**Background**

Data centre technicians mount servers in 19-inch racks by hand. A server can weigh as much as a person, and the slot may be at ankle or head height. We need a battery-powered server lifter: a hand-pushed trolley whose platform carries the server to its slot, so that one technician can slide it across. We expect to sell 400 a year, at a middle price. Cost matters, but comes after safety.

**Goals**

- Lift servers of up to 85 kg, with their weight over the middle of the platform. Nothing may yield at 1.5 times that load.
- Offer a flat surface at least 500 mm wide and 400 mm deep.
- Reach from 160 mm or lower to at least 1,300 mm above the floor, and stop at any height between. Rack slots are 44.45 mm apart.
- Rise the full way, loaded, within 20 s.
- Make 50 loaded trips up and down on a charge, and recharge overnight from a 230 V BS 1363 socket.
- Let the technician watch the rails while moving the platform.

**Constraints**

- The load stays up when the control is released, or when the power or the motor fails.
- A platform lowered on to an obstacle stops by itself, and presses on it by weight alone, not with the force of the drive.
- A 12 mm test finger must not reach the drive.
- At most 900 mm long, 750 mm wide and 1,900 mm high, to pass doors and aisles. At most 50 kg, so that two people can load it into a van.
- Dry indoor use on hard floors, which the wheels must not mark. Loaded, it is wheeled with the platform low, over ramps of up to 5 degrees, and must park there.
- The maker is a small metal fabricator. It cannot pay for large moulds, and one fitter builds each lifter with hand tools and a small press.

## Design

The load of 85 kg is 834 N. The moving platform and its frame add about 10 kg, so the drive lifts some 930 N. The load hangs well in front of whatever guides it, and that overhang sizes more parts than the weight does.

**Getting low and reaching high**

A scissor table folds too thick for a 160 mm platform if it must also reach 1,300 mm. A telescopic mast saves height that I don't need, since doors allow 1,900 mm. I take one fixed mast, with the platform overhanging between two legs. The platform travels from 140 to 1,455 mm, and the top of the lifter is at 1,649 mm.

The legs are 25 x 50 x 2 steel tube. Straight legs with their tops at 118 mm would leave 68 mm under the tube, too little for a useful castor. So each leg is cranked. It is low in front, where the 15 mm board clears it by 7 mm, and rises to 185 mm behind, over braked 100 mm castors. At each front tip a solid piece thins to a 14 mm tongue, which leaves 104 mm for a 75 mm castor. A front castor carries about 370 N, which puts some 50 MPa into the leg beside the crossmember (370 N x 494 mm / 3,500 mm³).

The carriage can't reach far below a platform that is 140 mm from the floor, so most of it stands above the platform. Its track rollers are 158 mm apart in height. The overhang is 834 N x 285 mm, plus the platform's own share, or about 250 N m. That gives 790 N a roller, against a static rating of 2.3 kN.

The mast is a 68 x 72 mm extrusion in 6063. At 250 N m it sees about 11 MPa, and leans about 2 mm at full height. Steel rollers would in time groove bare aluminium, so they run on bonded strips of hard stainless steel, 1 mm thick.

The platform is 600 x 470 mm of HDPE, on which a server slides easily. Two 20 x 40 x 2 tubes carry it. The bar that joins them is solid, because the arms twist it: it is about twice as stiff in torsion as the same tube, and its section can't rack. A grooved upright keys the frame on the carriage, under three M8 screws.

**Hanging the load**

A winch needs a second safeguard against a broken rope. A trapezoidal screw holds itself, but at about 35% efficiency it would take some 270 W where a ball screw takes about 105 W, and the batteries pay for that on every trip. I choose a 16 x 10 ball screw. Its 10 mm lead gives 103 mm/s at the motor's 620 rpm. A 5 mm lead would need 1,240 rpm, and a bare screw 1.4 m long whirls at roughly 800.

Stood on its foot, that screw would buckle at about 1.5 kN, hardly more than the overload. I hang it from the top plate, so it is in tension.

A ball screw runs back under load, so the motor has a spring-applied brake of 4 N m. That brake is of no use if the belt breaks. I add a second one at the screw's head: a greased steel cone in a bronze seat, joined to the screw by a roller clutch on the way down only. At a friction of 0.08 the cone holds 1.8 N mm for each newton of load, and the load drives back 1.4. At 0.14 it holds 3.1. The margin of 1.3 to 2.2 is the same at any load. A flat disc of that radius would hold only 1.0 and slip.

The motor then has to drive the load down. In return, the screw merely rests in its seat. If the platform lands on something, the screw climbs and lets go of a switch under its foot after 1.5 mm. It has 10 mm to climb, and I estimate that the drive stops within 5.5, so the obstacle bears weight but no drive force.

The motor sits low behind the mast, and a toothed belt drives a sleeve around the screw's square tail. The tail slides in the sleeve, so the sleeve carries no weight and lets the screw climb. At the bottom of travel the carriage straddles the sleeve's bearing block and pulley, which is how the platform gets down to 140 mm.

**Closing the slot, and the electrics**

The carriage leaves the mast through a 9 mm neck. An extrusion with so narrow a mouth around so large a room needs a fragile die, so the mast opens 30 mm. Two slide-in profiles narrow this to 10.5 mm, and brushes shut the rest.

Lifting takes 930 N x 0.103 m/s, or 96 W at the screw, and I estimate 170 W from the pack. Two 12 V, 7.2 Ah lead-acid batteries feed it, with a built-in charger. The buttons are on a corded pendant, so the technician can stand where the rails are in view. A latching stop button is on the handle.

**Making 400 a year**

Base, platform frame and handle are sawn tube and bar with laser-cut and folded plate, MIG welded and powder coated. The welded carriage is zinc plated. The mast and its slot profiles justify extrusion dies, since one section replaces much machining. The large casing shells are vacuum formed in flame-retardant ABS over cheap tools, which asks for draft and round corners and allows no bosses. Only the small cap, handle housing, lid and pendant are moulded. Screw, bearings, clutch, motor, belt, castors, batteries, charger and switches are bought.

The fitter screws castors into the welded base, and builds the carriage, screw and top plate as one unit. The bearing block and belt go into the mast, then that unit is lowered in from above. The casing's front shell goes on the base, then the mast is bolted on and the motor hooked into the belt. Steel shims of 0.2 mm under the motor bracket set the tension. Electrics, handle and rear shell follow, and the platform goes on last.

**Check against the brief**

- Load: rated 85 kg. The upright is the tightest piece I find. Taking it to pivot at its foot, I get about 155 MPa at 85 kg and 230 MPa at 1.5 times that. Mild steel yields at 235, which is too close, so the upright is of S355, with a yield of 355. Met by calculation; still to be tested with a proof load.
- Surface: 600 x 470 mm, against 500 x 400: met.
- Heights: 140 to 1,455 mm between the buffers, with limit switches that open 6 mm before them, which leaves 146 to 1,449 against 160 and 1,300, and stopping anywhere between: met.
- Rise: 1,315 mm at 103 mm/s is 13 s of the 20 allowed, met by calculation.
- Charge: a rise takes 0.6 Wh. Allowing as much for lowering, 50 trips need 60 Wh of the pack's nominal 173. At 7 A it gives only about 60% of that, or some 100 Wh, so met by estimate. To be tested. Recharging takes 7.2 Ah / 1.8 A, or 4 hours, plus a few more while the current tapers off, through a BS 1363 plug: met.
- View of the rails: met by the corded pendant.
- Holding: the cone needs neither current, motor nor belt. Met by calculation; its friction is to be tested with the belt off.
- Obstacle: met only if the drive does stop within the screw's climb; the trip is to be tested.
- Finger: the mast's slot is 10.5 mm, met there. The casing's gaps are to be tested with the finger.
- Size: 813 mm long with the front castors turned forward, about 670 mm wide with the rear castors swung right out, 1,649 mm high, against 900, 750 and 1,900. Met without the feet.
- Mass: 44.2 kg without the changes below, which leaves 5.8 kg for the feet, their interlock, the crank and the brake lever; to be weighed with them. The load brake, steel tracks and solid cross bar make it heavier than it could be.
- Floor and ramps: the treads are non-marking. With the load low it tips sideways at about 30 degrees. The braked rear wheels carry about 40% of the weight, or 35% with the platform end downhill. With a friction of 0.4 they hold 14% of the weight, enough at 5 degrees, which asks 9%; to be tested.
- Price: not costed; to be worked out for 400 a year before release. Large moulds are avoided, and assembly takes hand tools and a small press.

Safety is missed at two weak spots, which must go. At full load and height the lifter tips sideways at about 9 degrees, so it must be wheeled with the load low. Feet that fold within 750 mm must swing out from the legs, with an interlock that keeps them out whenever the platform is high; their reach and that height are to be worked out, and the tipping tested. There is no lowering by hand, so a loaded platform with flat batteries waits for the charger, even if it rests on someone's foot. The screw's top end must take a loose hand crank, turned only with the stop button pressed in, and the motor's brake a spring-back lever that the same person can hold off from beside the crank. How the crank passes the cap, and how the lever reaches the brake some 1.2 m below it, are to be worked out, and both tried under full load.

Two smaller points stay open. Each full lowering heats the brake and top plate by some 10 K, so a long run of trips needs a test. The heat of 50 trips must be worked out first, and the top plate enlarged if the grease can't stand it. One shim changes the belt's pull by an estimated 190 N, which is coarse; the pack needs shims of 0.1 mm as well, to halve that step. The casing isn't sealed against liquid, which dry indoor use doesn't ask for.

The model that follows has neither the feet with their interlock nor the crank and the brake lever yet, and can't be released without them and their tests.

design.py (build123d, millimetres) builds the pieces and their assembly, and ends with product, the parts list, where each made piece names the folder of its shop programs. Its other words: bodies: what moves as one, the first standing still; joins: how the copies of a body hold; joints: a tree, each at 0 in the pose drawn; holds_by: the pair that keeps a setting, or hand, or load; loose: taken away before the rest moves; stops: copies that meet at the end of a range; couples: gears, screws, belts and cables; followers: pushed along until they touch; cables: drawn only; order: each copy with the way it comes from, and how far; show: about six seconds of the product at work; along: threaded on before the wire is fixed; bends: pressed aside as the other moves; in_place: wound, tied or threaded where it sits; carries: the load of its use; yearly: how many are made in a year; spec: the ratings, loads, sizes and flows of such a product. Part 1 of 3:

FILE: design.py
"""Battery-powered server lifter: 85 kg, platform 140 to 1455 high. The mast's rear face is x = 0; the legs point to -x."""

from functools import cache
from math import cos, hypot, pi, radians, sin, tan

from build123d import *


SIDES = (-1, 1)
UP, DOWN, FORE, AFT = (0, 0, 1), (0, 0, -1), (-1, 0, 0), (1, 0, 0)
LOW = (Align.CENTER, Align.CENTER, Align.MIN)
HIGH = (Align.CENTER, Align.CENTER, Align.MAX)

# Base; tubes are wide, high, wall
LEG, CROSS = (25, 50, 2), (100, 50, 3)
LEG_Y, LEG_TOP, DECK = 230, 118, 185
CRANK, CRANK_X = 60, -37
FRONT_CASTOR_X, REAR_CASTOR_X = -494, 140
TIP_L, TONGUE, TONGUE_L, TIP_SLOPE_L = 94, 14, 45, 35
END_L, END_R, END_TAP = 30, 3, 30
FRONT_L = CRANK_X - FRONT_CASTOR_X - TIP_L
RISER_L = (DECK - LEG_TOP) / sin(radians(CRANK))
REAR_X = CRANK_X + RISER_L * cos(radians(CRANK))
REAR_L = REAR_CASTOR_X - END_L / 2 - REAR_X
CROSS_L = 2 * LEG_Y - LEG[0]
VENT_D, VENT_X, CROSS_VENT_Y = 5, 60, 55
# Castors: wheel, tread, height, trail, head, stem, stem length
FRONT_CASTOR = (75, 24, LEG_TOP - TONGUE, 30, 44, 10, TONGUE)
REAR_CASTOR = (100, 30, DECK - LEG[1], 35, 52, 12, 25)
FRONT_SWIVEL, REAR_SWIVEL = (-17, -12), (-46, -38)
PEDAL_AT, PEDAL_TURN = (61, 0, -36), 12

# Mast
MAST_D, MAST_W, MAST_FRONT_R, MAST_REAR_R = 68, 72, 18, 4
MAST_Z, MAST_TOP, FOOT_T, TOP_T = 75, 1609, 15, 20
MAST_L, HEAD_Z = MAST_TOP - MAST_Z, MAST_TOP + TOP_T
FLUTE_R, FLUTE_DEPTH, FLUTE_X = 8, 0.4, (-26, -14)
WALL, FRONT_WALL, REAR_WALL, TRACK_X, TRACK_Y = 4, 6, 10, -44.6, 22  # inside of the mast
OPENING, SLOT_W, LIP_T, REBATE_W = 30, 10.5, 1.5, 18  # the brush holders narrow the opening to less than a test finger; behind their lips the bristles lie aside
STRIP_W, STRIP_T = 8, 1
BRUSH_X, BRUSH_Y, BRUSH_D, BRUSH_T = FRONT_WALL / 2 - MAST_D, REBATE_W / 2 + 3, 2.4, 1.4
DUCT_D, DUCT_X, DUCT_Y = 6.6, -REAR_WALL / 2, 20  # the left duct for 24 V, the right for the mains cord alone
PORT_D, PORT_PASS, PORTS = 3.4, 4.5, [(x, s * y) for x, y in ((-5, 5), (-56, 27.5)) for s in SIDES]
BOLT_Y, POST_BOLT_Z, HANDLE_BOLT_Z, TOOTHED_T = 12, (305, 400, 505), (1035, 1118), 0.7
LOOM_Z, LOOM_SLOT, GREASE_D, GREASE_AT = (460, 994), (30, 9), 4, (-20, -MAST_W / 2, 709 - MAST_Z)
CAP_H, CAP_TOP, CAP_T, CAP_WELLS = 43, 1649, 2.2, [(-38, s * 25) for s in SIDES]

# Platform and carriage; heights count from the platform's top
HEIGHT, LOWEST, HIGHEST = 867, 140, 1455
BOARD_L, BOARD_W, BOARD_T, BOARD_R = 470, 600, 15, 20
BOARD_HOLE, BOARD_SINK, BOARD_RELIEF = 5.5, 11.4, 12.4  # for M5 screws into rivet nuts
RIVET_HOLE, RIVET_HEAD = 7, 1
ARM, ARM_Y, ARM_L, ARM_SLOPE = (20, 40, 2), 150, 377, 44
UPRIGHT_X, UPRIGHT_W, UPRIGHT_T, UPRIGHT_TOP, UPRIGHT_BOLT_Z = -70, 50, 15, 109, (12, 54, 96)
BOARD_X, ARM_Z, UPRIGHT_FOOT = UPRIGHT_X - UPRIGHT_T, -BOARD_T - ARM[1] / 2, -BOARD_T - ARM[1]
ARM_X, ARM_HOLES = BOARD_X - ARM[0] / 2, (50, 330)
NECK_W, FLANGE_T, WEB_W, WEB_X, WEB_T = 9, 8, 30, -60, 10  # carriage
FLANGE_X, GROOVE_W, FLANGE_TAP = UPRIGHT_X - FLANGE_T, WEB_W + 0.2, 11
SPINE_Z, CHEEK_Z, CHEEK_T, CHEEK_REAR, NUT_PLATE_Z, NUT_PLATE_T = -55, -48, 6, -13, 134, 10
WELD_ROOM, NOTCH_L = 5, 26  # for the carriage's fillet welds of 4
LR200, B6801 = (10, 15.1, 32, 9), (12, 14.9, 21, 5)  # track roller and ball bearing: bore, shoulder, outside, width
AXLE_SEAT, AXLE_FIT, COLLAR_D, COLLAR_T, LEAD_IN = 12, 0.04, 15, 1, 0.4
AXLES = [(-REAR_WALL - STRIP_T - LR200[2] / 2, -36), (TRACK_X + STRIP_T + LR200[2] / 2, 122)]
ROLLER_Y = WEB_W / 2 + CHEEK_T + COLLAR_T
GUIDE, GUIDE_T, GUIDES = (8, 30), TRACK_Y - WEB_W / 2 - 0.2, [(-52, -27), (-52, 113)]  # the pads' thickness sets the side play

# Drive: ball screw 16 x 10, HTD 5M belt of 52 teeth on two pulleys of 16
SCREW_X, SCREW_D, LEAD, THREAD_Z, JOURNAL, SQUARE, SQUARE_L, TAIL_D = -35, 16, 10, 210, 10, 6, 32, 5.5
NUT_D, NUT_L, KEYWAY, CUSHION_T, SCREW_PASS = 28, 45, (16, 5, 3), 2, 20  # cylindrical nut, which floats 1 each way under the carriage
NUT_Z = NUT_PLATE_Z - CUSHION_T - NUT_L
DOG_X, DOG_Z, DOG_L = WEB_X + 1, NUT_Z + (NUT_L + KEYWAY[0] - KEYWAY[1]) / 2, 12
# Load brake: the screw hangs on a greased cone, which a roller clutch drags round only on the way down.
# At a friction of 0.08 to 0.14 the cone holds 1.3 to 2.2 times the torque that the load drives back, whatever the load.
CONE_D, CONE_H, CONE_LAND, CONE_ANGLE, NOSE_D, RECESS = 31, 13, 1, 35, 20, 1
SEAT_D, SEAT_H, SEAT_DROP, SEAT_PRESS, SEAT_RELIEF, NOSE_PASS = 32, 5.5, 2, 0.04, 32.5, 25
CLUTCH, THRUST = (10, 14, 12), (10, 24, 9)  # HF1012 and 51100: bore, outside, width
# Obstacle trip: when the platform is held up, the screw climbs out of its seat and lets go of the switch under its foot
CLIMB, TRIP_PRESS = 10, 2.5  # the switch opens after 1.5, and the drive stops in 5.5
CONE_Z, SEAT_DEPTH = HEAD_Z - CLIMB, CLIMB + SEAT_DROP + SEAT_H
LOCK_NUT_Z, LOCK_NUT_H = CONE_Z - RECESS + THRUST[2], 8
KEEPERS = [(SCREW_X + s * 20, 0) for s in SIDES]  # washers that end the climb
BLOCK_Z, BLOCK_L, BLOCK_W, BLOCK_H, BLOCK_PASS, BLOCK_SCREW_Z, BLOCK_TAP = 149, 39, 28, 30, 18, (7, 23), 7
SEAT_FIT, SHIM, SHAFT_D = 0.01, 0.5, B6801[0]
PULLEY_Z, PULLEY_H, PULLEY_OD, BELT_UP, BELT_W, CENTRES = BLOCK_Z + BLOCK_H + SHIM, 28, 24.32, 18, 15, 90
BELT_Z, SLEEVE_L = PULLEY_Z + BELT_UP, PULLEY_Z + PULLEY_H - BLOCK_Z
SLEEVE_HEAD, SLEEVE_BORE, SOCKET_AF, SOCKET_PILOT, SOCKET_L = 2, 8.8, SQUARE + 0.1, 6.3, 18
SLEEVE_POINT = SLEEVE_L - SOCKET_L + 0.3 * SLEEVE_BORE
WINDOW, WINDOW_Z = (30, 40, 4), 208  # high enough to lift the belt off its pulley
MOTOR_X, MOTOR_Z, MOTOR_PCD, MOTOR_H = SCREW_X + CENTRES, 225, 45, 180
BUFFER_T = 10
SWITCH_AT, SWITCH_D, SWITCH_L = (-18, -17), 8, 22
PLUNGER_L, PLUNGER_STROKE, OVERTRAVEL = 13, 11, 7  # a limit switch opens 6 before its buffer
FOOT_SWITCH_Z = LOWEST + CHEEK_Z + OVERTRAVEL - PLUNGER_L
LEAD_HOLE, LEAD_D = (-6, -DUCT_Y), 6

# Chassis and electrics inside the casing
POST_T, POST_W, POST_D, POST_TOP = 4, 98, 92, 545
POST_Z, POST_Y = (DECK + POST_TOP) / 2, POST_W / 2
TIE_T, TIE_W, TIE_H = 5, 140, 25
BRACKET_T, BRACKET_W, BRACKET_H = 5, 86, 44
BELT_SHIM, BELT_SHIMS = (82, 32, 0.2), 5  # a pack under the bracket tensions the belt: three to eight shims, as it needs
BRACKET_X, BRACKET_Z = POST_T + BELT_SHIMS * BELT_SHIM[2], MOTOR_Z - BRACKET_T
BRACKET_BOLTS = [(s * 37, BRACKET_Z + z) for z in (19, 37) for s in SIDES]
SHIM_Z = (BRACKET_BOLTS[0][1] + BRACKET_BOLTS[-1][1]) / 2
BATTERY, BATTERY_X, THIN, BOOT, FUSE = (65, 94, 151), 52, 1.5, (9, 20, 5), (13, 28, 12)
PAD_T, PAD_GAP, STRAP_W, STRAP_TAB = 6, 4, 20, 25
STRAP_Z = DECK + THIN + BATTERY[2] + PAD_GAP
BATTERY_Y = POST_Y + PAD_GAP + BATTERY[1] / 2
STRAP_Y = BATTERY_Y + BATTERY[1] / 2
STRAP_SCREW_Y, STRAP_SCREW_Z, STRAP_FOOT = STRAP_Y + 15, STRAP_Z + 15, DECK + RIVET_HEAD
LUG_T, LUG_W, LUG_L, LUG_H, LUG_SCREW, LUG_Y, LUG_Z = 4, 20, 45, 30, 20, 192, 525
CHARGER_X, CHARGER_Z, CHARGER_EARS, EARTH_X, EARTH_Z = 52, 437, 56, 77, 525
FLOOR_T, FLOOR_Y, FLOOR_X = 2, 200, (91, 107, 158)  # front edge, corners, crown
PCB_L, PCB_W, PCB_R, PCB_T, PCB_X, PCB_Z, STANDOFF = 120, 84, 3, 1.6, 52, 450, 8
PCB_HOLES = [(a * 55, b * 32) for a in SIDES for b in SIDES]
# Screw terminals: first pole, poles, turn of the block
TERMINALS = {"battery": (-46, -35, 2, 0), "charger": (-32, -35, 2, 0), "motor": (8, -35, 2, 0), "brake": (36, -35, 2, 0),
             "stop": (-31, 35, 4, 180), "pendant": (5, 35, 4, 180), "limits": (40, 35, 4, 180)}
POLE = 5.08

# Casing
FRONT_Z, CASE_Z, CASE_TOP, CASE_R = 186, 191, 662, 14
CASE_EDGE = [(215, 167, 0), (208, 295, 500), (104, 520, 300), (85, CASE_TOP, CASE_R)]  # half width, height, radius
FACE_X, SEAM_X, SEAM_W, SEAM_T, SEAM_GROOVE, GLUE = -11, 11, 9, 1.2, (-3.8, 0.8), 0.1
SHELL_X, REAR_T, FRONT_T, SIDE_DRAFT = 15, 3, 2.5, 4
REAR_ROWS = [(167, 112, 164, 14), (230, 113, 166, 16), (295, 114, 167, 22), (365, 116, 168, 34), (440, 119, 168, 48),
             (500, 124, 167, 58), (560, 130, 166, 62), (620, 134, 164, 60), (680, 136, 162, 54)]  # height, corner, crown, radius
ROOF_SLOPE, ROOF_FLAT, ROOF_R = 5, 55, 150
ROOF = Location((SHELL_X, 0, CASE_TOP), (0, ROOF_SLOPE, 0))
ROOF_SCREW, SOCKET_AT = (40, 0), (12, 22)
SCOOP_AT, SCOOP_R, SCOOP_TILT, GROOVE_X = (160, 0, 625), 22, 35, 152
CUT_W, CUT_TOP, CUT_R = POST_W - 4, POST_TOP + 2, 5
CASE_HOLE, CASE_VENT, CASE_VENTS = 6, 9, [(s * 62, 635) for s in SIDES]  # vents for heat and the batteries' gas
FRONT_SCREWS = [(s * y, z) for y, z in ((LUG_Y, DECK + LUG_SCREW), (POST_Y + LUG_SCREW, LUG_Z)) for s in SIDES]

# Handle
BAR_D, BAR_T, BAR_R, GRIP_D, GRIP_BORE, GRIP_BARE = 22, 2, 55, 32, 20.5, (58, 66)
FIN_T, BACK_T, BACK_W, BACK_Z = 8, 4, 48, (1022, 1148)
BAR = [(32, (FIN_T + BAR_D) / 2, 1144), (148, (FIN_T + BAR_D) / 2, 1144), (235, 46, 1034), (235, 245, 1034), (23, 186, 1288)]
SKIN, HOUSING_Y, HOUSING_DRAFT = 2.5, 35, 1
HOUSING_FLOOR, LID = Location((0, 0, 972), (0, -HOUSING_DRAFT, 0)), Location((0, 0, 1158), (0, HOUSING_DRAFT, 0))
HOUSING_ROWS = [(960, 30, 37, 24, 5), (1040, 42, 60, 18, 8), (1100, 60, 93, 16, 12), (1160, 95, 127, 16, 18)]  # height, crease, nose, its half width, radius
LID_H, CROWN = 9, Location((80, 0, 22), (0, 14, 0))
LID_SCREWS = [Pos(16, 0, LID_H), CROWN * Pos(21, 0, 0)]
STUD_AT, STUD_D, STUD_L, TAP_DEPTH = (31, 1061), 10, 63.6, 8
STOP_AT, SLEEVE_X = (39, 1114), 19
CLIP_AT, CLIP_SCREW, CLIP_T = (33, 1036), 9, 1.2  # anchors the mains cord to the fin
PARK = Location((74.6, 0, 1068), (0, 29, 0))  # where the mains plug is parked, pins first
PINS = [(0, 11.1, 4, 8, 22.7), *[(s * 11.1, -11.1, 6.35, 4, 17.7) for s in SIDES]]  # BS 1363: y, z, wide, high, long
BUTTON_D, SLEEVE_D, MAINS_SLEEVE_D, METER_D, GROMMET_D, PIN_HOLE = 16, 8, 10, 20, 12, 8  # panel holes
PENDANT = Location((76, 148, 1230), (0, 62, 0))
PENDANT_ROWS = [(0, 12), (8, 18), (30, 20), (100, 20), (140, 14.5), (175, 13), (197, 12), (205, 8)]  # length, radius
PENDANT_FACE, PENDANT_BUTTONS, PENDANT_BOSSES = 16, (62, 90), (24, 165)
WIRE_D, WIRE_R, LOOP_AT = 7, 11, 112  # the holder's loop
CRADLE_AT, CRADLE_T, MAGNET = 70, 8, (12, 4)
HOLDER_H, HOLDER_CHAMFER, SPIGOT_D, SPIGOT_L, END_PLUG_H = 14, 1.5, 17.6, 25, 5


def facing(at, way):
    """A place whose z points that way."""
    return Location(Plane(at, z_dir=way))


def drilled(d, at, way, depth):
    with Locations(facing(at, way)):
        Cylinder(d / 2, depth, align=LOW, mode=Mode.SUBTRACT)


def turned(*profile):
    """A solid of revolution about z, from (radius, height) corners."""
    with BuildPart() as part:
        with BuildSketch(Plane.XZ):
            Polygon(*profile, align=None)
        revolve(axis=Axis.Z)
    return part.part


def ring(inner, outer, height):
    return turned((inner / 2, 0), (outer / 2, 0), (outer / 2, height), (inner / 2, height))


def corners(pcd, x=0):
    """Four holes on a bolt circle."""
    return [(x + a * pcd / 2 * cos(pi / 4), b * pcd / 2 * cos(pi / 4)) for a in SIDES for b in SIDES]


def box_tube(size, length, start=(0, 0), end=(0, 0), solid=False):
    """Box tube along x, or solid bar of its outline; each end is cut at (mitre, bevel)."""
    w, h, wall = size
    with BuildPart() as tube:
        with BuildSketch(Plane.YZ.offset(-h)):
            RectangleRounded(w, h, 2 * wall)
            if not solid:
                RectangleRounded(w - 2 * wall, h - 2 * wall, wall, mode=Mode.SUBTRACT)
        extrude(amount=length + 2 * h)
        for x, (mitre, bevel), keep in ((0, start, Keep.TOP), (length, end, Keep.BOTTOM)):
            split(bisect_by=Plane((x, 0, 0), z_dir=(1, -tan(radians(mitre)), -tan(radians(bevel)))), keep=keep)
    return tube.part


def folded(line, t, width):
    """Sheet bent along its middle line, with an inner radius of one thickness."""
    with BuildPart() as sheet:
        with BuildSketch():
            with BuildLine():
                FilletPolyline(*line, radius=1.5 * t)
            trace(line_width=t)
        extrude(amount=width / 2, both=True)
    return sheet.part


def swept(path, outer, inner=0):
    with BuildPart() as tube:
        with BuildSketch(Plane(path @ 0, z_dir=path % 0)):
            Circle(outer / 2)
            if inner:
                Circle(inner / 2, mode=Mode.SUBTRACT)
        sweep(path=path)
    return tube.part


# ---- Base

def make_leg_front():
    with BuildPart() as leg:
        add(box_tube(LEG, FRONT_L, end=(0, -CRANK / 2)))
        drilled(VENT_D, (VENT_X, 0, -LEG[1] / 2), UP, LEG[2])  # vent
    return leg.part


def make_leg_riser():
    return box_tube(LEG, RISER_L, (0, CRANK / 2), (0, CRANK / 2))


def make_leg_rear():
    return box_tube(LEG, REAR_L, (0, -CRANK / 2))


def tip_outline(nose):
    with BuildSketch() as side:
        Polygon((-nose, 0), (TONGUE_L, 0), (TONGUE_L + TIP_SLOPE_L, TONGUE - LEG[1]), (TIP_L, TONGUE - LEG[1]), (TIP_L, TONGUE), (-nose, TONGUE), align=None)
        fillet(side.vertices().sort_by_distance((TONGUE_L, 0, 0))[0], 12)
    return side.sketch


def make_leg_tip():
    with BuildPart() as tip:
        with BuildSketch(Plane.XZ):
            add(tip_outline(LEG[0] / 2))
        extrude(amount=LEG[0] / 2, both=True)
        with BuildSketch(Plane.XY.offset(-LEG[1])):
            SlotCenterPoint((TIP_L / 2, 0), (0, 0), LEG[0])
        extrude(amount=2 * LEG[1], mode=Mode.INTERSECT)
        drilled(FRONT_CASTOR[5], (0, 0, 0), UP, TONGUE)
    return tip.part


def make_leg_end():  # solid, tapped for the castor's stem
    with BuildPart() as end:
        with BuildSketch():
            RectangleRounded(END_L, LEG[0], END_R)
        extrude(amount=LEG[1])
        drilled(REAR_CASTOR[5], (0, 0, 0), UP, END_TAP)
    return end.part


STRAP_HOLES = [(CROSS_L / 2 + s * STRAP_SCREW_Y, CROSS[0] / 2 - BATTERY_X, CROSS[1] / 2) for s in SIDES]
CROSS_VENTS = [(CROSS_L / 2 + s * CROSS_VENT_Y, -CROSS[0] / 2, 0) for s in SIDES]


def make_crossmember():
    with BuildPart() as tube:
        add(box_tube(CROSS, CROSS_L))
        for at in STRAP_HOLES:
            drilled(RIVET_HOLE, at, DOWN, CROSS[2])
        for at in CROSS_VENTS:
            drilled(VENT_D, at, (0, 1, 0), CROSS[2])
    return tube.part


def channel_line(width, depth, t):
    return [(depth, (t - width) / 2), (t / 2, (t - width) / 2), (t / 2, (width - t) / 2), (depth, (width - t) / 2)]


POST_LINE = channel_line(POST_W, POST_D, POST_T)
BRACKET_LINE = [(MOTOR_X + 32 - BRACKET_X, BRACKET_T / 2), (BRACKET_T / 2, BRACKET_T / 2), (BRACKET_T / 2, BRACKET_H)]
TRAY_LINE, TRAY_L = channel_line(BATTERY[0] + 2 * (PAD_GAP + THIN), 40, THIN), BATTERY[1] - 4
LUG_LINE = [(LUG_L, LUG_T / 2), (LUG_T / 2, LUG_T / 2), (LUG_T / 2, LUG_H)]
STRAP_LINE = [(POST_Y + THIN / 2, STRAP_Z + STRAP_TAB), (POST_Y + THIN / 2, STRAP_Z + THIN / 2), (STRAP_Y + THIN / 2, STRAP_Z + THIN / 2),
              (STRAP_Y + THIN / 2, STRAP_FOOT + THIN / 2), (STRAP_Y + STRAP_TAB, STRAP_FOOT + THIN / 2)]
under_roof = lambda x, depth: (ROOF * Pos(x, 0, -depth)).position
STAY_LINE = [(POST_T + LUG_T / 2, POST_TOP - 30), (POST_T + LUG_T / 2, POST_TOP + 20), *[(p.X, p.Z) for x in (20, 52) for p in [under_roof(x, REAR_T + LUG_T / 2)]]]
STAY_TAP = ((under_roof(ROOF_SCREW[0], REAR_T).X, under_roof(ROOF_SCREW[0], REAR_T).Z, 0), (-sin(radians(ROOF_SLOPE)), -cos(radians(ROOF_SLOPE)), 0))
# Tapped holes in the post's flanges: thread, x, side, height
POST_TAPS = [*[(4, BATTERY_X, s, STRAP_SCREW_Z) for s in SIDES], *[(4, CHARGER_X, 1, CHARGER_Z + s * CHARGER_EARS) for s in SIDES],
             (4, EARTH_X, 1, EARTH_Z), *[(3, PCB_X - v, -1, PCB_Z + u) for u, v in PCB_HOLES]]


def make_post():  # stands on the crossmember and carries the mast, the motor and the electrics
    with BuildPart() as post:
        add(folded(POST_LINE, POST_T, POST_TOP - DECK))
        with BuildSketch(Plane.YZ):
            with Locations(*[(s * BOLT_Y, z - POST_Z) for z in POST_BOLT_Z for s in SIDES]):
                Circle(3.3)
            with Locations(*[(y, z - POST_Z) for y, z in BRACKET_BOLTS]):
                Circle(2.5)
            with Locations(*[(s * DUCT_Y, LOOM_Z[0] - POST_Z) for s in SIDES]):
                SlotOverall(56, 16, rotation=90)
            with Locations((0, WINDOW_Z - POST_Z)):
                RectangleRounded(*WINDOW)
        extrude(amount=POST_T, mode=Mode.SUBTRACT)
        for d, x, s, z in POST_TAPS:
            drilled(d, (x, s * POST_Y, z - POST_Z), (0, -s, 0), POST_T)
    return post.part


def make_post_tie():  # shuts the post's foot, and spreads the pull of its flanges along the crossmember's rear wall
    with BuildPart() as tie:
        Box(TIE_W, TIE_H, TIE_T, align=(Align.CENTER, Align.MIN, Align.MIN))
    return tie.part


def make_motor_bracket():
    with BuildPart() as bracket:
        add(folded(BRACKET_LINE, BRACKET_T, BRACKET_W))
        drilled(30, (MOTOR_X - BRACKET_X, 0, 0), (0, 1, 0), BRACKET_T)
        for x, y in corners(MOTOR_PCD, MOTOR_X - BRACKET_X):
            drilled(5.5, (x, 0, y), (0, 1, 0), BRACKET_T)
        for y, z in BRACKET_BOLTS:
            drilled(5.5, (0, z - BRACKET_Z, y), AFT, BRACKET_T)
    return bracket.part

def make_belt_shim():
    with BuildPart() as shim:
        with BuildSketch():
            Rectangle(*BELT_SHIM[:2])
            for y, z in BRACKET_BOLTS:
                with Locations((0, z - SHIM_Z)):
                    SlotCenterPoint((1.2 * y, 0), (y, 0), 5.5, mode=Mode.SUBTRACT)
        extrude(amount=BELT_SHIM[2])
    return shim.part


def make_battery_tray():
    return folded(TRAY_LINE, THIN, TRAY_L)

def make_battery_strap():
    with BuildPart() as strap:
        add(folded(STRAP_LINE, THIN, STRAP_W))
        with BuildSketch(Plane.YZ.offset(POST_Y)):
            with Locations((STRAP_SCREW_Z, 0)):
                SlotOverall(9, 4.5)
        extrude(amount=THIN, mode=Mode.SUBTRACT)
        drilled(6, (STRAP_SCREW_Y, STRAP_FOOT, 0), (0, 1, 0), THIN)
    return strap.part


def make_casing_lug():
    with BuildPart() as lug:
        add(folded(LUG_LINE, LUG_T, LUG_W))
        drilled(4, (0, LUG_SCREW, 0), AFT, LUG_T)
    return lug.part


def make_floor_plate():  # shuts the casing's underside behind the crossmember
    front, corner, crown = FLOOR_X
    with BuildPart() as plate:
        with BuildSketch():
            with BuildLine():
                edge = Polyline((corner, -FLOOR_Y), (front, -FLOOR_Y), (front, FLOOR_Y), (corner, FLOOR_Y))
                ThreePointArc(edge @ 0, (crown, 0), edge @ 1)
            make_face()
            Rectangle(2 * CROSS[0], TIE_W + 10, mode=Mode.SUBTRACT)
        extrude(amount=FLOOR_T, dir=UP)
    return plate.part


def make_casing_stay():
    with BuildPart() as stay:
        add(folded(STAY_LINE, LUG_T, LUG_W))
        drilled(4, *STAY_TAP, LUG_T)
    return stay.part


# ---- Mast

def mast_outline(grow=0.0):
    with BuildSketch() as outline:
        with Locations((-MAST_D / 2, 0)):
            Rectangle(MAST_D + 2 * grow, MAST_W + 2 * grow)
        fillet(outline.vertices().group_by(Axis.X)[0], MAST_FRONT_R + grow)
        fillet(outline.vertices().group_by(Axis.X)[-1], MAST_REAR_R + grow)
    return outline.sketch


def dovetail(side, play=0.0):
    """Holds a brush holder in the edge of the mast's opening."""
    with BuildSketch() as tail:
        with Locations(Location((BRUSH_X, side * (OPENING / 2 + 2 + play)), 90 + 90 * side)):
            Trapezoid(3.2 + 2 * play, 2.5, 72, align=(Align.CENTER, Align.MIN))
    return tail.sketch


def mast_section():
    with BuildSketch() as room:
        half = [(-REAR_WALL, MAST_W / 2 - WALL), (TRACK_X, MAST_W / 2 - WALL), (TRACK_X, TRACK_Y), (FRONT_WALL - MAST_D, TRACK_Y)]
        Polygon(*half, *[(x, -y) for x, y in half[::-1]], align=None)
        fillet(room.vertices(), 0.8)
        for x, y in PORTS:  # screw ports, open to the inside
            with Locations(Location((x, y), 180 if x > TRACK_X else -122 if y > 0 else 122)):
                Circle(PORT_D / 2)
                Rectangle(8, PORT_D / 2, align=(Align.MIN, Align.CENTER))
        with Locations((BRUSH_X, 0)):
            Rectangle(FRONT_WALL + 2, OPENING)
        add([dovetail(s, 0.15) for s in SIDES])
    with BuildSketch() as section:
        add(mast_outline())
        add(room.sketch, mode=Mode.SUBTRACT)
        with Locations(*[(DUCT_X, s * DUCT_Y) for s in SIDES]):
            Circle(DUCT_D / 2, mode=Mode.SUBTRACT)
        with Locations(*[(x, s * (MAST_W / 2 + FLUTE_R - FLUTE_DEPTH)) for x in FLUTE_X for s in SIDES]):
            Circle(FLUTE_R, mode=Mode.SUBTRACT)
    return section.sketch


MAST_BOLTS = [(s * BOLT_Y, z) for z in POST_BOLT_Z + HANDLE_BOLT_Z for s in SIDES]
MAST_SINKS, SINK_D = [(0, 0, BLOCK_Z + z - MAST_Z) for z in BLOCK_SCREW_Z], 9.2
LOOMS = [(s * DUCT_Y, z) for z in LOOM_Z for s in SIDES]


def make_mast():
    with BuildPart() as mast:
        extrude(mast_section(), MAST_L, dir=UP)
        for y, z in MAST_BOLTS:
            drilled(6, (0, y, z - MAST_Z), FORE, REAR_WALL)
        drilled(GREASE_D, GREASE_AT, (0, 1, 0), WALL)
        with Locations(*[facing(at, AFT) for at in MAST_SINKS]):
            CounterSinkHole(2.25, SINK_D / 2, REAR_WALL, 90)
        with BuildSketch(Plane.YZ):  # long mouths, which the cables enter at a flat angle
            with Locations(*[(y, z - MAST_Z) for y, z in LOOMS]):
                SlotOverall(*LOOM_SLOT, rotation=90)
        extrude(amount=DUCT_X, mode=Mode.SUBTRACT)
        with BuildSketch(Plane.YZ):
            with Locations((0, WINDOW_Z - MAST_Z)):
                RectangleRounded(*WINDOW)
        extrude(amount=-REAR_WALL, mode=Mode.SUBTRACT)
    return mast.part


def make_brush_holder():
    front, back, edge = -MAST_D, FRONT_WALL - MAST_D, OPENING / 2 - 0.1
    with BuildPart() as holder:
        with BuildSketch():
            Polygon((front, SLOT_W / 2), (front + LIP_T, SLOT_W / 2), (front + LIP_T, REBATE_W / 2), (back, REBATE_W / 2), (back, edge), (front, edge), align=None)
            add(dovetail(1))
            with Locations((BRUSH_X, BRUSH_Y)):
                Circle(BRUSH_D / 2 + 0.1, mode=Mode.SUBTRACT)
                Rectangle(BRUSH_T + 0.2, BRUSH_Y, align=(Align.CENTER, Align.MAX), mode=Mode.SUBTRACT)
        extrude(amount=MAST_L)
    return holder.part


def make_track_strip():  # hard strip, bonded in the mast and trapped between its end plates, on which the rollers run
    with BuildPart() as strip:
        Box(STRIP_T, STRIP_W, MAST_L, align=LOW)
    return strip.part


def end_plate(t, *switches):
    with BuildPart() as plate:
        extrude(mast_outline(), t, dir=UP)
        for d, spots in ((PORT_PASS, PORTS), (SWITCH_D, switches), (LEAD_D, [LEAD_HOLE])):
            with Locations(*spots):
                Hole(d / 2)
    return plate.part


def make_top_plate():
    with BuildPart() as plate:
        add(end_plate(TOP_T, SWITCH_AT))
        for d, depth in ((SEAT_RELIEF, SEAT_DEPTH - SEAT_H), (SEAT_D, SEAT_DEPTH), (NOSE_PASS, TOP_T)):
            drilled(d, (SCREW_X, 0, TOP_T), DOWN, depth)
        for x, y in CAP_WELLS + KEEPERS:
            drilled(4, (x, y, TOP_T), DOWN, TAP_DEPTH + 2)
    return plate.part


cone_r = lambda depth: CONE_D / 2 - (depth - CONE_LAND) * tan(radians(CONE_ANGLE))
CONE_END = CONE_LAND + (CONE_D - NOSE_D) / 2 / tan(radians(CONE_ANGLE))
CONE_BORE, RECESS_D = CLUTCH[1] - 0.02, THRUST[1] + 0.2  # N6 for the clutch's drawn cup


def make_brake_cone():
    with BuildPart() as cone:
        add(turned((0, 0), (CONE_D / 2, 0), (CONE_D / 2, -CONE_LAND), (NOSE_D / 2, -CONE_END), (NOSE_D / 2, -CONE_H), (0, -CONE_H)))
        CounterBoreHole(CONE_BORE / 2, RECESS_D / 2, RECESS)
    return cone.part


def make_brake_seat():
    r = (SEAT_D + SEAT_PRESS) / 2
    return turned((cone_r(SEAT_DROP), 0), (r, 0), (r, -SEAT_H), (cone_r(SEAT_DROP + SEAT_H), -SEAT_H))


FOOT_SWITCHES = [SWITCH_AT, (SCREW_X, 0)]


def lead_groove(start, end):
    with BuildSketch() as groove:
        SlotCenterPoint([(a + b) / 2 for a, b in zip(start, end)], end, LEAD_D + 2)
    return groove.sketch


LEAD_GROOVES = [(LEAD_HOLE, SWITCH_AT), FOOT_SWITCHES]


def make_foot_plate():
    with BuildPart() as plate:
        add(end_plate(FOOT_T, *FOOT_SWITCHES))
        for ends in LEAD_GROOVES:  # grooves for the switches' leads
            extrude(lead_groove(*ends), LEAD_D, dir=UP, mode=Mode.SUBTRACT)
    return plate.part


def make_bearing_block():  # its two bearings take the belt's pull
    with BuildPart() as block:
        Box(BLOCK_L, BLOCK_W, BLOCK_H, align=(Align.MAX, Align.CENTER, Align.MIN))
        chamfer(block.edges().filter_by(Axis.Z).group_by(Axis.X)[0], WELD_ROOM)  # the carriage's welds pass here
        drilled(BLOCK_PASS, (SCREW_X + REAR_WALL, 0, 0), UP, BLOCK_H)
        for z, way in ((0, UP), (BLOCK_H, DOWN)):
            drilled(B6801[2] - SEAT_FIT, (SCREW_X + REAR_WALL, 0, z), way, B6801[3])
        for z in BLOCK_SCREW_Z:
            drilled(4, (0, 0, z), FORE, BLOCK_TAP)
    return block.part


def make_drive_sleeve():  # carries the pulley; the screw's square slides in it, and draws out upward to free the belt
    r = (SHAFT_D + SEAT_FIT) / 2
    with BuildPart() as sleeve:
        add(turned((SLEEVE_BORE / 2, -SLEEVE_HEAD), (COLLAR_D / 2, -SLEEVE_HEAD), (COLLAR_D / 2, 0), (r, 0), (r, BLOCK_H), (SHAFT_D / 2, BLOCK_H), (SHAFT_D / 2, SLEEVE_L),
                   (0, SLEEVE_L), (0, SLEEVE_POINT), (SLEEVE_BORE / 2, SLEEVE_L - SOCKET_L)))
        with BuildSketch():
            Rectangle(SOCKET_AF, SOCKET_AF)
            Circle(SOCKET_PILOT / 2)
        extrude(amount=SLEEVE_L, mode=Mode.SUBTRACT)
    return sleeve.part


def make_buffer():
    with BuildPart() as buffer:
        Box(WEB_T, WEB_W, BUFFER_T, align=LOW)
    return buffer.part


WELL_Z = HEAD_Z - CAP_TOP + CAP_H


def cap_form(t):
    """The cap's outside, less a skin of t."""
    with BuildPart() as form:
        extrude(mast_outline(CAP_T + 0.6 - t), CAP_H - t, dir=UP, taper=0.7)
        fillet(form.edges().group_by(Axis.Z)[-1], 3.5 - t)
        with Locations(*[(x, y, WELL_Z + CAP_T - t) for x, y in CAP_WELLS]):  # screw wells
            Cone(4.5 + t, 4.9 + t, CAP_H / 2, align=LOW, mode=Mode.SUBTRACT)
        fillet(form.edges(Select.LAST).filter_by(GeomType.CIRCLE), 0.6)
    return form.part


def make_cap():
    with BuildPart() as cap:
        add(cap_form(0))
        add(cap_form(CAP_T), mode=Mode.SUBTRACT)
        with Locations(*CAP_WELLS):
            Hole(2.25)
    return cap.part


# ---- Carriage and platform

def make_spine():  # I-section: its web runs in the mast, its neck in the slot, and its flange lies in the upright
    with BuildPart() as spine:
        with Locations((WEB_X, 0, SPINE_Z)):
            Box(WEB_T, WEB_W, NUT_PLATE_Z - SPINE_Z, align=(Align.MIN, Align.CENTER, Align.MIN))
        with BuildSketch(Plane.XY.offset(SPINE_Z)):
            with Locations((FLANGE_X, 0)):
                Rectangle(FLANGE_T, WEB_W, align=(Align.MIN, Align.CENTER))
                Rectangle(WEB_X - FLANGE_X, NECK_W, align=(Align.MIN, Align.CENTER))
        extrude(amount=UPRIGHT_TOP - SPINE_Z)
        for z in UPRIGHT_BOLT_Z:
            drilled(8, (FLANGE_X, 0, z), AFT, FLANGE_TAP)
        drilled(6, (WEB_X, 0, DOG_Z), AFT, WEB_T)
    return spine.part


def make_cheek():
    with BuildPart() as cheek:
        with BuildSketch():
            with Locations((WEB_X, CHEEK_Z)):
                Rectangle(CHEEK_REAR - WEB_X, NUT_PLATE_Z - CHEEK_Z, align=Align.MIN)
            with Locations(*AXLES):
                Circle(AXLE_SEAT / 2, mode=Mode.SUBTRACT)
            with Locations(*GUIDES):
                Rectangle(GUIDE[0] + 0.3, GUIDE[1] + 0.3, mode=Mode.SUBTRACT)
        extrude(amount=CHEEK_T)
    return cheek.part


def make_nut_plate():  # rests on the ball nut
    with BuildPart() as plate:
        with BuildSketch() as outline:
            with Locations((WEB_X, 0)):
                Rectangle(CHEEK_REAR - WEB_X, WEB_W + 2 * CHEEK_T, align=(Align.MIN, Align.CENTER))
            fillet(outline.vertices(), 2)
            with Locations(*[(SCREW_X, s * (WEB_W / 2 + CHEEK_T)) for s in SIDES]):  # notches, in which it is welded to the cheeks
                Rectangle(NOTCH_L, 2 * WELD_ROOM, mode=Mode.SUBTRACT)
        extrude(amount=NUT_PLATE_T)
        with Locations((SCREW_X, 0)):
            Hole(SCREW_PASS / 2)
    return plate.part


AXLE_ENDS = [(AXLE_SEAT + AXLE_FIT, CHEEK_T), (LR200[0] + SEAT_FIT, LR200[3])]  # spigot and journal: diameter, length


def make_roller_axle():
    (spigot, deep), (journal, long) = AXLE_ENDS
    with BuildPart() as axle:
        Cylinder(journal / 2, long, align=LOW)
        Cylinder(spigot / 2, deep + COLLAR_T, align=HIGH)
        Cylinder(COLLAR_D / 2, COLLAR_T, align=HIGH)
        chamfer(axle.edges().sort_by(Axis.Z)[0], LEAD_IN)
        chamfer(axle.edges().sort_by(Axis.Z)[-1], LEAD_IN)
    return axle.part


def make_guide_pad():  # lies in a window of the cheek, between the spine and the mast
    with BuildPart() as pad:
        Box(*GUIDE, GUIDE_T, align=LOW)
    return pad.part


def make_upright():
    with BuildPart() as upright:
        with Locations((0, UPRIGHT_FOOT, 0)):
            Box(UPRIGHT_W, UPRIGHT_TOP - UPRIGHT_FOOT, UPRIGHT_T, align=(Align.CENTER, Align.MIN, Align.MIN))
        with Locations((0, UPRIGHT_FOOT, UPRIGHT_T)):  # groove that keys it on the carriage's flange
            Box(GROOVE_W, UPRIGHT_TOP - UPRIGHT_FOOT, FLANGE_T, align=(Align.CENTER, Align.MIN, Align.MAX), mode=Mode.SUBTRACT)
        with Locations(*[(0, z) for z in UPRIGHT_BOLT_Z]):
            Hole(4.5)
    return upright.part


def make_cross_tube():  # solid round-edged flat, which keeps its shape under the arms' twist and shuts their mitres
    return box_tube(ARM, 2 * ARM_Y, (45, 0), (-45, 0), solid=True)


def make_arm(side):
    with BuildPart() as arm:
        add(box_tube(ARM, ARM_L, (45 * side, 0), (0, ARM_SLOPE)))
        for x in ARM_HOLES:
            drilled(RIVET_HOLE, (x, 0, ARM[1] / 2), DOWN, ARM[2])
    return arm.part


BOARD_SCREWS = [(ARM_X - x, s * ARM_Y) for x in ARM_HOLES for s in SIDES]


def make_platform():
    with BuildPart() as board:
        with BuildSketch():
            with Locations((BOARD_X - BOARD_L / 2, 0)):
                RectangleRounded(BOARD_L, BOARD_W, BOARD_R)
        extrude(amount=-BOARD_T)
        with Locations(*BOARD_SCREWS):
            CounterSinkHole(BOARD_HOLE / 2, BOARD_SINK / 2, BOARD_T, 90)
        with Locations(*[facing((x, y, -BOARD_T), DOWN) for x, y in BOARD_SCREWS]):  # room for the rivet nuts' heads
            CounterSinkHole(BOARD_HOLE / 2, BOARD_RELIEF / 2, BOARD_T, 90)
    return board.part


# ---- Casing

@cache
def seam_line():
    """The casing's outline, seen from behind."""
    half, radii = [(y, z) for y, z, r in CASE_EDGE], [r for y, z, r in CASE_EDGE[1:]]
    with BuildLine() as line:
        FilletPolyline(*half, *[(-y, z) for y, z in half[::-1]], radius=radii + radii[::-1])
    return line.wire()


def seam_y(z):
    (y0, z0, _), (y1, z1, _) = CASE_EDGE[-2:]
    if z > z1 - 2 * CASE_R:
        return y0 + (y1 - y0) * (z - z0) / (z1 - z0)
    return max(p.X for edge in seam_line().edges() for p in edge.find_intersection_points(Axis((0, z, 0), AFT)))


@cache
def rear_form(t):
    """The rear shell's outside, less a skin of t."""
    with BuildPart() as form:
        for z, corner, crown, r in REAR_ROWS:
            y = seam_y(z) - t * (hypot(1, seam_y(z + 1) - seam_y(z)) - 1)
            side = [(x, y - (x - SHELL_X) * tan(radians(SIDE_DRAFT))) for x in (-t, corner)]
            with BuildSketch(Plane.XY.offset(z)) as row:
                with BuildLine():
                    Polyline(*side[::-1], *[(x, -y) for x, y in side])
                    ThreePointArc(side[1], (crown, 0), (corner, -side[1][1]))
                make_face()
                fillet(row.vertices().group_by(Axis.X)[-1], r)
                offset(amount=-t)
        loft()
        with BuildSketch(ROOF * Rot(90, 0, 0)):
            with BuildLine():
                flat = Line((-30, -t), (ROOF_FLAT, -t))
                arc = JernArc(flat @ 1, flat % 1, ROOF_R - t, -50)
                Polyline(arc @ 1, (200, 50), (-30, 50), flat @ 0)
            make_face()
        extrude(amount=LEG_Y, both=True, mode=Mode.SUBTRACT)
        roof = form.faces().filter_by(lambda f: f.normal_at().Z > 0.7)
        fillet([e for f in roof for e in f.edges() if e.center().X > 1 and (abs(e.center().Y) > 1 or e.center().X > GROOVE_X)], CASE_R - t)
        with Locations(Location(SCOOP_AT, (0, 90 + SCOOP_TILT, 0))):
            Cylinder(SCOOP_R + t, 300, mode=Mode.SUBTRACT)
        fillet(form.edges(Select.NEW), 6 - t)
        for x, half, high in ((GROOVE_X, 9, 32), (GROOVE_X + 22, 23, 150)):
            with BuildSketch(Plane.YZ.offset(x - t)):
                with Locations((0, CASE_Z + 4)):
                    Ellipse(half + 0.65 * t, high)
        loft(mode=Mode.SUBTRACT)
    return form.part


ROOF_DOWN = -Plane(ROOF).z_dir
REAR_HOLES = [(CASE_HOLE, (GROOVE_X, 0, DECK + FLOOR_T + LUG_SCREW), FORE), (CASE_HOLE, (ROOF * Pos(*ROOF_SCREW)).position, ROOF_DOWN), (12.2, (ROOF * Pos(*SOCKET_AT)).position, ROOF_DOWN)]


def make_rear_shell():
    with BuildPart() as shell:
        add(rear_form(0))
        add(rear_form(REAR_T), mode=Mode.SUBTRACT)
        split(bisect_by=Plane.YZ.offset(SEAM_X + SEAM_T / 2 + 0.4))
        split(bisect_by=Plane.XY.offset(CASE_Z))
        for d, at, way in REAR_HOLES:
            drilled(d, Vector(at) - Vector(way), way, REAR_T + 2)
    return shell.part

@cache
def front_form(t):
    """The front shell's outside, less a skin of t; a channel takes the mast."""
    with BuildPart() as form:
        for x, draft in ((SEAM_X + 5, -0.45), (FACE_X + t, 0.9)):
            with BuildSketch(Plane.YZ.offset(x)):
                with BuildLine():
                    add(seam_line())
                    Line(seam_line() @ 0, seam_line() @ 1)
                make_face()
                offset(amount=-t - draft, kind=Kind.INTERSECTION)
        loft()
        with BuildSketch(Plane.XY.offset(CASE_Z / 2)):
            with BuildLine():
                half = [(FACE_X + t, MAST_W), (FACE_X + t, MAST_W / 2 + 3 + t), (0.5 + t, MAST_W / 2 + 2 + t)]
                edge = FilletPolyline(*half, *[(x, -y) for x, y in half[::-1]], radius=[7 - t, 3 + t, 3 + t, 7 - t])
                Polyline(edge @ 1, (-30, -MAST_W), (-30, MAST_W), edge @ 0)
            make_face()
        extrude(amount=CASE_TOP, dir=UP, mode=Mode.SUBTRACT)
        rim = [e for face in form.faces().group_by(Axis.X)[0] for e in face.edges()]
        fillet([e for e in rim if abs(e.center().Y) > MAST_W and e.center().Z > FRONT_Z], 6 - t)
    return form.part

def make_front_shell():
    with BuildPart() as shell:
        add(front_form(0))
        add(front_form(FRONT_T), mode=Mode.SUBTRACT)
        split(bisect_by=Plane.YZ.offset(SEAM_X - SEAM_T / 2 - GLUE), keep=Keep.BOTTOM)
        split(bisect_by=Plane.XY.offset(FRONT_Z))
        with BuildSketch(Plane.YZ):
            with Locations((0, CUT_TOP)):  # cut-out for the post
                RectangleRounded(CUT_W, CUT_TOP, CUT_R, align=(Align.CENTER, Align.MAX))
            for d, spots in ((CASE_HOLE, FRONT_SCREWS), (CASE_VENT, CASE_VENTS)):
                with Locations(*spots):
                    Circle(d / 2)
        extrude(amount=20, both=True, mode=Mode.SUBTRACT)
    return shell.part


# ---- Handle

def bar_path(side, bare=None):
    """Centre line of a handlebar, or of the grip that leaves both its ends bare."""
    p = [Vector(x, side * y, z) for x, y, z in BAR]
    if bare:
        p = [p[1] + (p[2] - p[1]).normalized() * bare[0], p[2], p[3], p[4] + (p[3] - p[4]).normalized() * bare[1]]
    elif side > 0:  # the holder's plug makes up the length
        p[4] += (p[3] - p[4]).normalized() * (HOLDER_H - END_PLUG_H)
    with BuildLine() as path:
        FilletPolyline(*p, radius=BAR_R)
    return path.wire()


HORN = bar_path(1) % 1
HOLDER = Location(Plane(bar_path(1) @ 1, x_dir=-HORN.cross(Vector(0.5, 1, 0).cross(HORN)), z_dir=HORN))  # its x runs along the holder's wire
HOLDER_SCREW = HOLDER * facing((0, BAR_D / 2, -SPIGOT_L / 2), (0, 1, 0))


def make_handlebar(side):
    with BuildPart() as bar:
        add(swept(bar_path(side), BAR_D, BAR_D - 2 * BAR_T))
        if side > 0:  # hole for the holder's screw
            drilled(5.5, HOLDER_SCREW.position, -Plane(HOLDER_SCREW).z_dir, BAR_D / 2)
    return bar.part


def make_grip(side):
    return swept(bar_path(side, GRIP_BARE), GRIP_D, GRIP_BORE)


def make_back_plate():
    with BuildPart() as plate:
        with BuildSketch():
            with Locations((0, BACK_Z[0])):
                RectangleRounded(BACK_W, BACK_Z[1] - BACK_Z[0], 4, align=(Align.CENTER, Align.MIN))
            with Locations(*[(s * BOLT_Y, z) for z in HANDLE_BOLT_Z for s in SIDES]):
                Circle(3.3, mode=Mode.SUBTRACT)
        extrude(amount=BACK_T)
    return plate.part


LID_SEATS = [Plane(Rot(-90, 0, 0) * LID * p * Pos(0, 0, -SKIN - 0.2)) for p in LID_SCREWS]
CLIP_TAP = (CLIP_AT[0] - CLIP_SCREW, CLIP_AT[1], 0)


def make_fin():  # web between the two handlebars, with two seats for the lid's screws
    front, rear = [[tuple(seat.from_local_coords((x, 0, 0)))[:2] for x in (6, -6)] for seat in LID_SEATS]
    with BuildPart() as fin:
        with BuildSketch():
            Polygon((BACK_T, BACK_Z[0] + 2), (38, BACK_Z[0] + 2), (46, 1055), (48, 1100), (96, 1134), (104, 1152), *rear, (90, 1152), (28, 1152), *front, (BACK_T, BACK_Z[1]), align=None)
            with Locations(STUD_AT):
                Circle(STUD_D / 2 + 0.2, mode=Mode.SUBTRACT)
        extrude(amount=FIN_T, dir=UP)
        for seat in LID_SEATS:
            drilled(4, seat.origin + Vector(0, 0, FIN_T / 2), -seat.z_dir, TAP_DEPTH)
        drilled(4, CLIP_TAP, UP, FIN_T)
    return fin.part


def make_housing_stud():  # takes the housing's two screws
    with BuildPart() as stud:
        Cylinder(STUD_D / 2, STUD_L)
        for s in SIDES:
            drilled(4, (0, 0, s * STUD_L / 2), (0, 0, -s), TAP_DEPTH)
    return stud.part


wall_y = lambda x: HOUSING_Y - x * tan(radians(HOUSING_DRAFT))


def housing_row(row, t, front):
    z, crease, nose, half, r = row
    with BuildSketch() as outline:
        side = [(front, wall_y(front) - t), (crease - t / 2, wall_y(crease - t / 2) - t), (nose - 1.1 * t, half - t / 2)]
        Polygon(*side[::-1], *[(x, -y) for x, y in side], align=None)
        fillet(outline.vertices().sort_by(Axis.X)[2:], r - t)
    return outline.sketch


@cache
def housing_form(t):
    """The handle housing's outside, less a skin of t."""
    with BuildPart() as form:
        for row in HOUSING_ROWS:
            with BuildSketch(Plane.XY.offset(row[0])):
                add(housing_row(row, t, -t))
        loft()
        split(bisect_by=Plane(HOUSING_FLOOR).offset(t))
        fillet(form.faces().sort_by(Axis.Z)[0].edges().sort_by(Axis.X)[1:], 3.3 - t)
    return form.part


WALL_IN = lambda s: Vector(-sin(radians(HOUSING_DRAFT)), -s * cos(radians(HOUSING_DRAFT)), 0)
HOUSING_HOLES = [*[(4.5, (STUD_AT[0], s * wall_y(STUD_AT[0]), STUD_AT[1]), WALL_IN(s)) for s in SIDES],
                 (BUTTON_D + 0.2, (STOP_AT[0], -wall_y(STOP_AT[0]), STOP_AT[1]), WALL_IN(-1)),
                 (MAINS_SLEEVE_D, (HOUSING_FLOOR * Pos(SLEEVE_X, 0)).position, Plane(HOUSING_FLOOR).z_dir),
                 *[(d, (PARK * Pos(0, y, z)).position, -Plane(PARK).x_dir) for d, (y, z, *_) in zip((GROMMET_D, PIN_HOLE, PIN_HOLE), PINS)]]


def make_housing(holes=HOUSING_HOLES):
    with BuildPart() as housing:
        add(housing_form(0))
        add(housing_form(SKIN), mode=Mode.SUBTRACT)
        split(bisect_by=Plane(LID), keep=Keep.BOTTOM)
        with BuildSketch(Plane.YZ.offset(90)):  # notch for the handlebars
            with Locations((0, BAR[0][2] - BAR_D / 2 - 1)):
                RectangleRounded(2 * BAR[0][1] + BAR_D + 1, 50, BAR_D / 2, align=(Align.CENTER, Align.MIN))
        extrude(amount=40, taper=-1, mode=Mode.SUBTRACT)
        for d, at, way in holes:
            drilled(d, Vector(at) - way, way, 3 * SKIN)
    return housing.part


@cache
def lid_form(t):
    """The lid's outside, less a skin of t: a low rim, and a crown that leans to the operator."""
    with BuildPart() as form:
        extrude(housing_row(HOUSING_ROWS[-1], t - 1, 0.3 + t), LID_H - t, dir=UP, taper=3)
        fillet(form.edges().group_by(Axis.Z)[-1], 3.5 - t)
        for place, a, b in ((Pos(74, 0, LID_H - t - 0.5), 47, 29), (CROWN * Pos(0, 0, -t), 31, 21)):
            with BuildSketch(place):
                Ellipse(a - t / 2, b - t / 2)
        loft()
        fillet(form.edges(Select.NEW), 1 + t)
        fillet(form.faces().filter_by(GeomType.PLANE).sort_by(Axis.Z)[-1].edges(), 4 - t)
    return form.part


LID_HOLES = [(METER_D + 0.2, CROWN), *[(5, p) for p in LID_SCREWS]]


def make_lid(holes=LID_HOLES):
    with BuildPart() as lid:
        add(lid_form(0))
        add(lid_form(SKIN), mode=Mode.SUBTRACT)
        for d, place in holes:
            with Locations(place):
                Hole(d / 2, SKIN + 1)
    return lid.part


@cache
def pendant_line(t):
    with BuildLine() as line:
        rows = [(x + t * (i == 0) - t * (i == len(PENDANT_ROWS) - 1), r - t) for i, (x, r) in enumerate(PENDANT_ROWS)]
        FilletPolyline((rows[0][0] - 0.5, 0), *rows, (rows[-1][0] + 0.5, 0), radius=[4, 10, 60, 80, 80, 80, 10, 4])
    return line.wire()


@cache
def pendant_form(t):
    """The pendant's outside along x, less a skin of t, with a flat for the buttons."""
    with BuildPart() as form:
        with BuildSketch():
            with BuildLine():
                add(pendant_line(t))
                Line(pendant_line(t) @ 0, pendant_line(t) @ 1)
            make_face()
        revolve(axis=Axis.X)
        split(bisect_by=Plane.XY.offset(PENDANT_FACE - t), keep=Keep.BOTTOM)
    return form.part


PENDANT_L, PENDANT_R = PENDANT_ROWS[-1][0], PENDANT_ROWS[3][1]
EYE = (3, (17, -PENDANT_R, 6), (0, 1, 0), PENDANT_R / 2)


def make_pendant_half(side, eye=True):
    """Front half (1) with the buttons, or back half (-1) with the screw wells."""
    with BuildPart() as half:
        add(pendant_form(SKIN))
        with Locations(*[facing((x, 0, 0), (0, 0, side)) for x in PENDANT_BOSSES]):
            Cone(*((3, 3.4) if side > 0 else (4.8, 5.2)), 22, align=LOW, mode=Mode.SUBTRACT)
        if side < 0:  # cup for the magnet
            with Locations((CRADLE_AT, 0, -PENDANT_R)):
                Cone(MAGNET[0] / 2 + 1.8, MAGNET[0] / 2 + 1.6, SKIN + MAGNET[1], align=LOW, mode=Mode.SUBTRACT)
                with Locations((0, 0, SKIN)):
                    Cone(MAGNET[0] / 2 + 0.05, MAGNET[0] / 2 + 0.15, MAGNET[1] + 1, align=LOW)
        room = half.part
        add(pendant_form(0), mode=Mode.REPLACE)
        add(room, mode=Mode.SUBTRACT)
        split(bisect_by=Plane.XY, keep=Keep.TOP if side > 0 else Keep.BOTTOM)
        drilled(SLEEVE_D, (PENDANT_L + 1, 0, 0), FORE, SKIN + 3)
        for x, depth in zip(PENDANT_BOSSES, (13.5, 11)):
            with Locations((x, 0, 0)):
                add(turned((0, 0), (1.2, 0), (1.05, depth), (0, depth)) if side > 0 else turned((0, 0), (1.6, 0), (1.6, -2), (3.1, -2), (3.5, -22), (0, -22)), mode=Mode.SUBTRACT)
        if side > 0:
            with Locations(*[(x, 0, PENDANT_FACE) for x in PENDANT_BUTTONS]):
                Hole(BUTTON_D / 2 + 0.1, SKIN + 2)
            if eye:
                drilled(*EYE)
    return half.part


def holder_path():
    """From the right horn's tip down to a loop in which the pendant's waist rests."""
    (x0, r0), (x1, r1) = PENDANT_ROWS[3:5]
    slope = (r1 - r0) / (x1 - x0)
    r = r0 + slope * (LOOP_AT - x0) + WIRE_D / 2 * hypot(1, slope)
    on = lambda *p: (PENDANT * Pos(*p)).position
    root = [(HOLDER * Pos(x, 0, HOLDER_H / 2)).position for x in (BAR_D / 2, 50)]
    with BuildLine() as path:
        stem = FilletPolyline(*root, on(LOOP_AT, -26, -r), on(LOOP_AT, 0, -r), radius=WIRE_R)
        loop = ThreePointArc(stem @ 1, on(LOOP_AT, r, 0), on(LOOP_AT, 0, r))
        TangentArc(loop @ 1, on(LOOP_AT, -r - 1, 0), tangent=loop % 1)
    return path.wire()


def make_pendant_holder():
    return swept(holder_path(), WIRE_D)


CRADLE = PENDANT * Location(Plane.YZ.offset(CRADLE_AT - CRADLE_T / 2))


def make_holder_cradle():  # backs the pendant behind its buttons, and draws its magnet
    stem = Plane(CRADLE).to_local_coords(holder_path().edges().sort_by(SortBy.LENGTH)[-1])
    at = stem @ ((CRADLE_T / 2 - (stem @ 0).Z) / ((stem @ 1).Z - (stem @ 0).Z))
    with BuildPart() as cradle:
        with BuildSketch():
            Polygon((at.X, at.Y), (at.X, -10), (-at.X, -10), (-at.X, -16), (8, at.Y), align=None)
            Circle(PENDANT_R + 0.1, mode=Mode.SUBTRACT)
            with Locations((at.X, at.Y)):
                Circle(WIRE_D / 2 + 0.5, mode=Mode.SUBTRACT)
        extrude(amount=CRADLE_T, dir=UP)
    return cradle.part


def make_holder_plug():  # carries the holder, and goes into the right horn once the grip is on
    with BuildPart() as plug:
        Cylinder(BAR_D / 2, HOLDER_H, align=LOW)
        chamfer(plug.edges().sort_by(Axis.Z)[-1], HOLDER_CHAMFER)
        Cylinder(SPIGOT_D / 2, SPIGOT_L, align=HIGH)
        drilled(5, (0, SPIGOT_D / 2, -SPIGOT_L / 2), (0, -1, 0), SPIGOT_D)
    return plug.part


def make_control_board():
    with BuildPart() as board:
        with BuildSketch():
            RectangleRounded(PCB_L, PCB_W, PCB_R)
            with Locations(*PCB_HOLES):
                Circle(1.6, mode=Mode.SUBTRACT)
        extrude(amount=PCB_T)
    return board.part
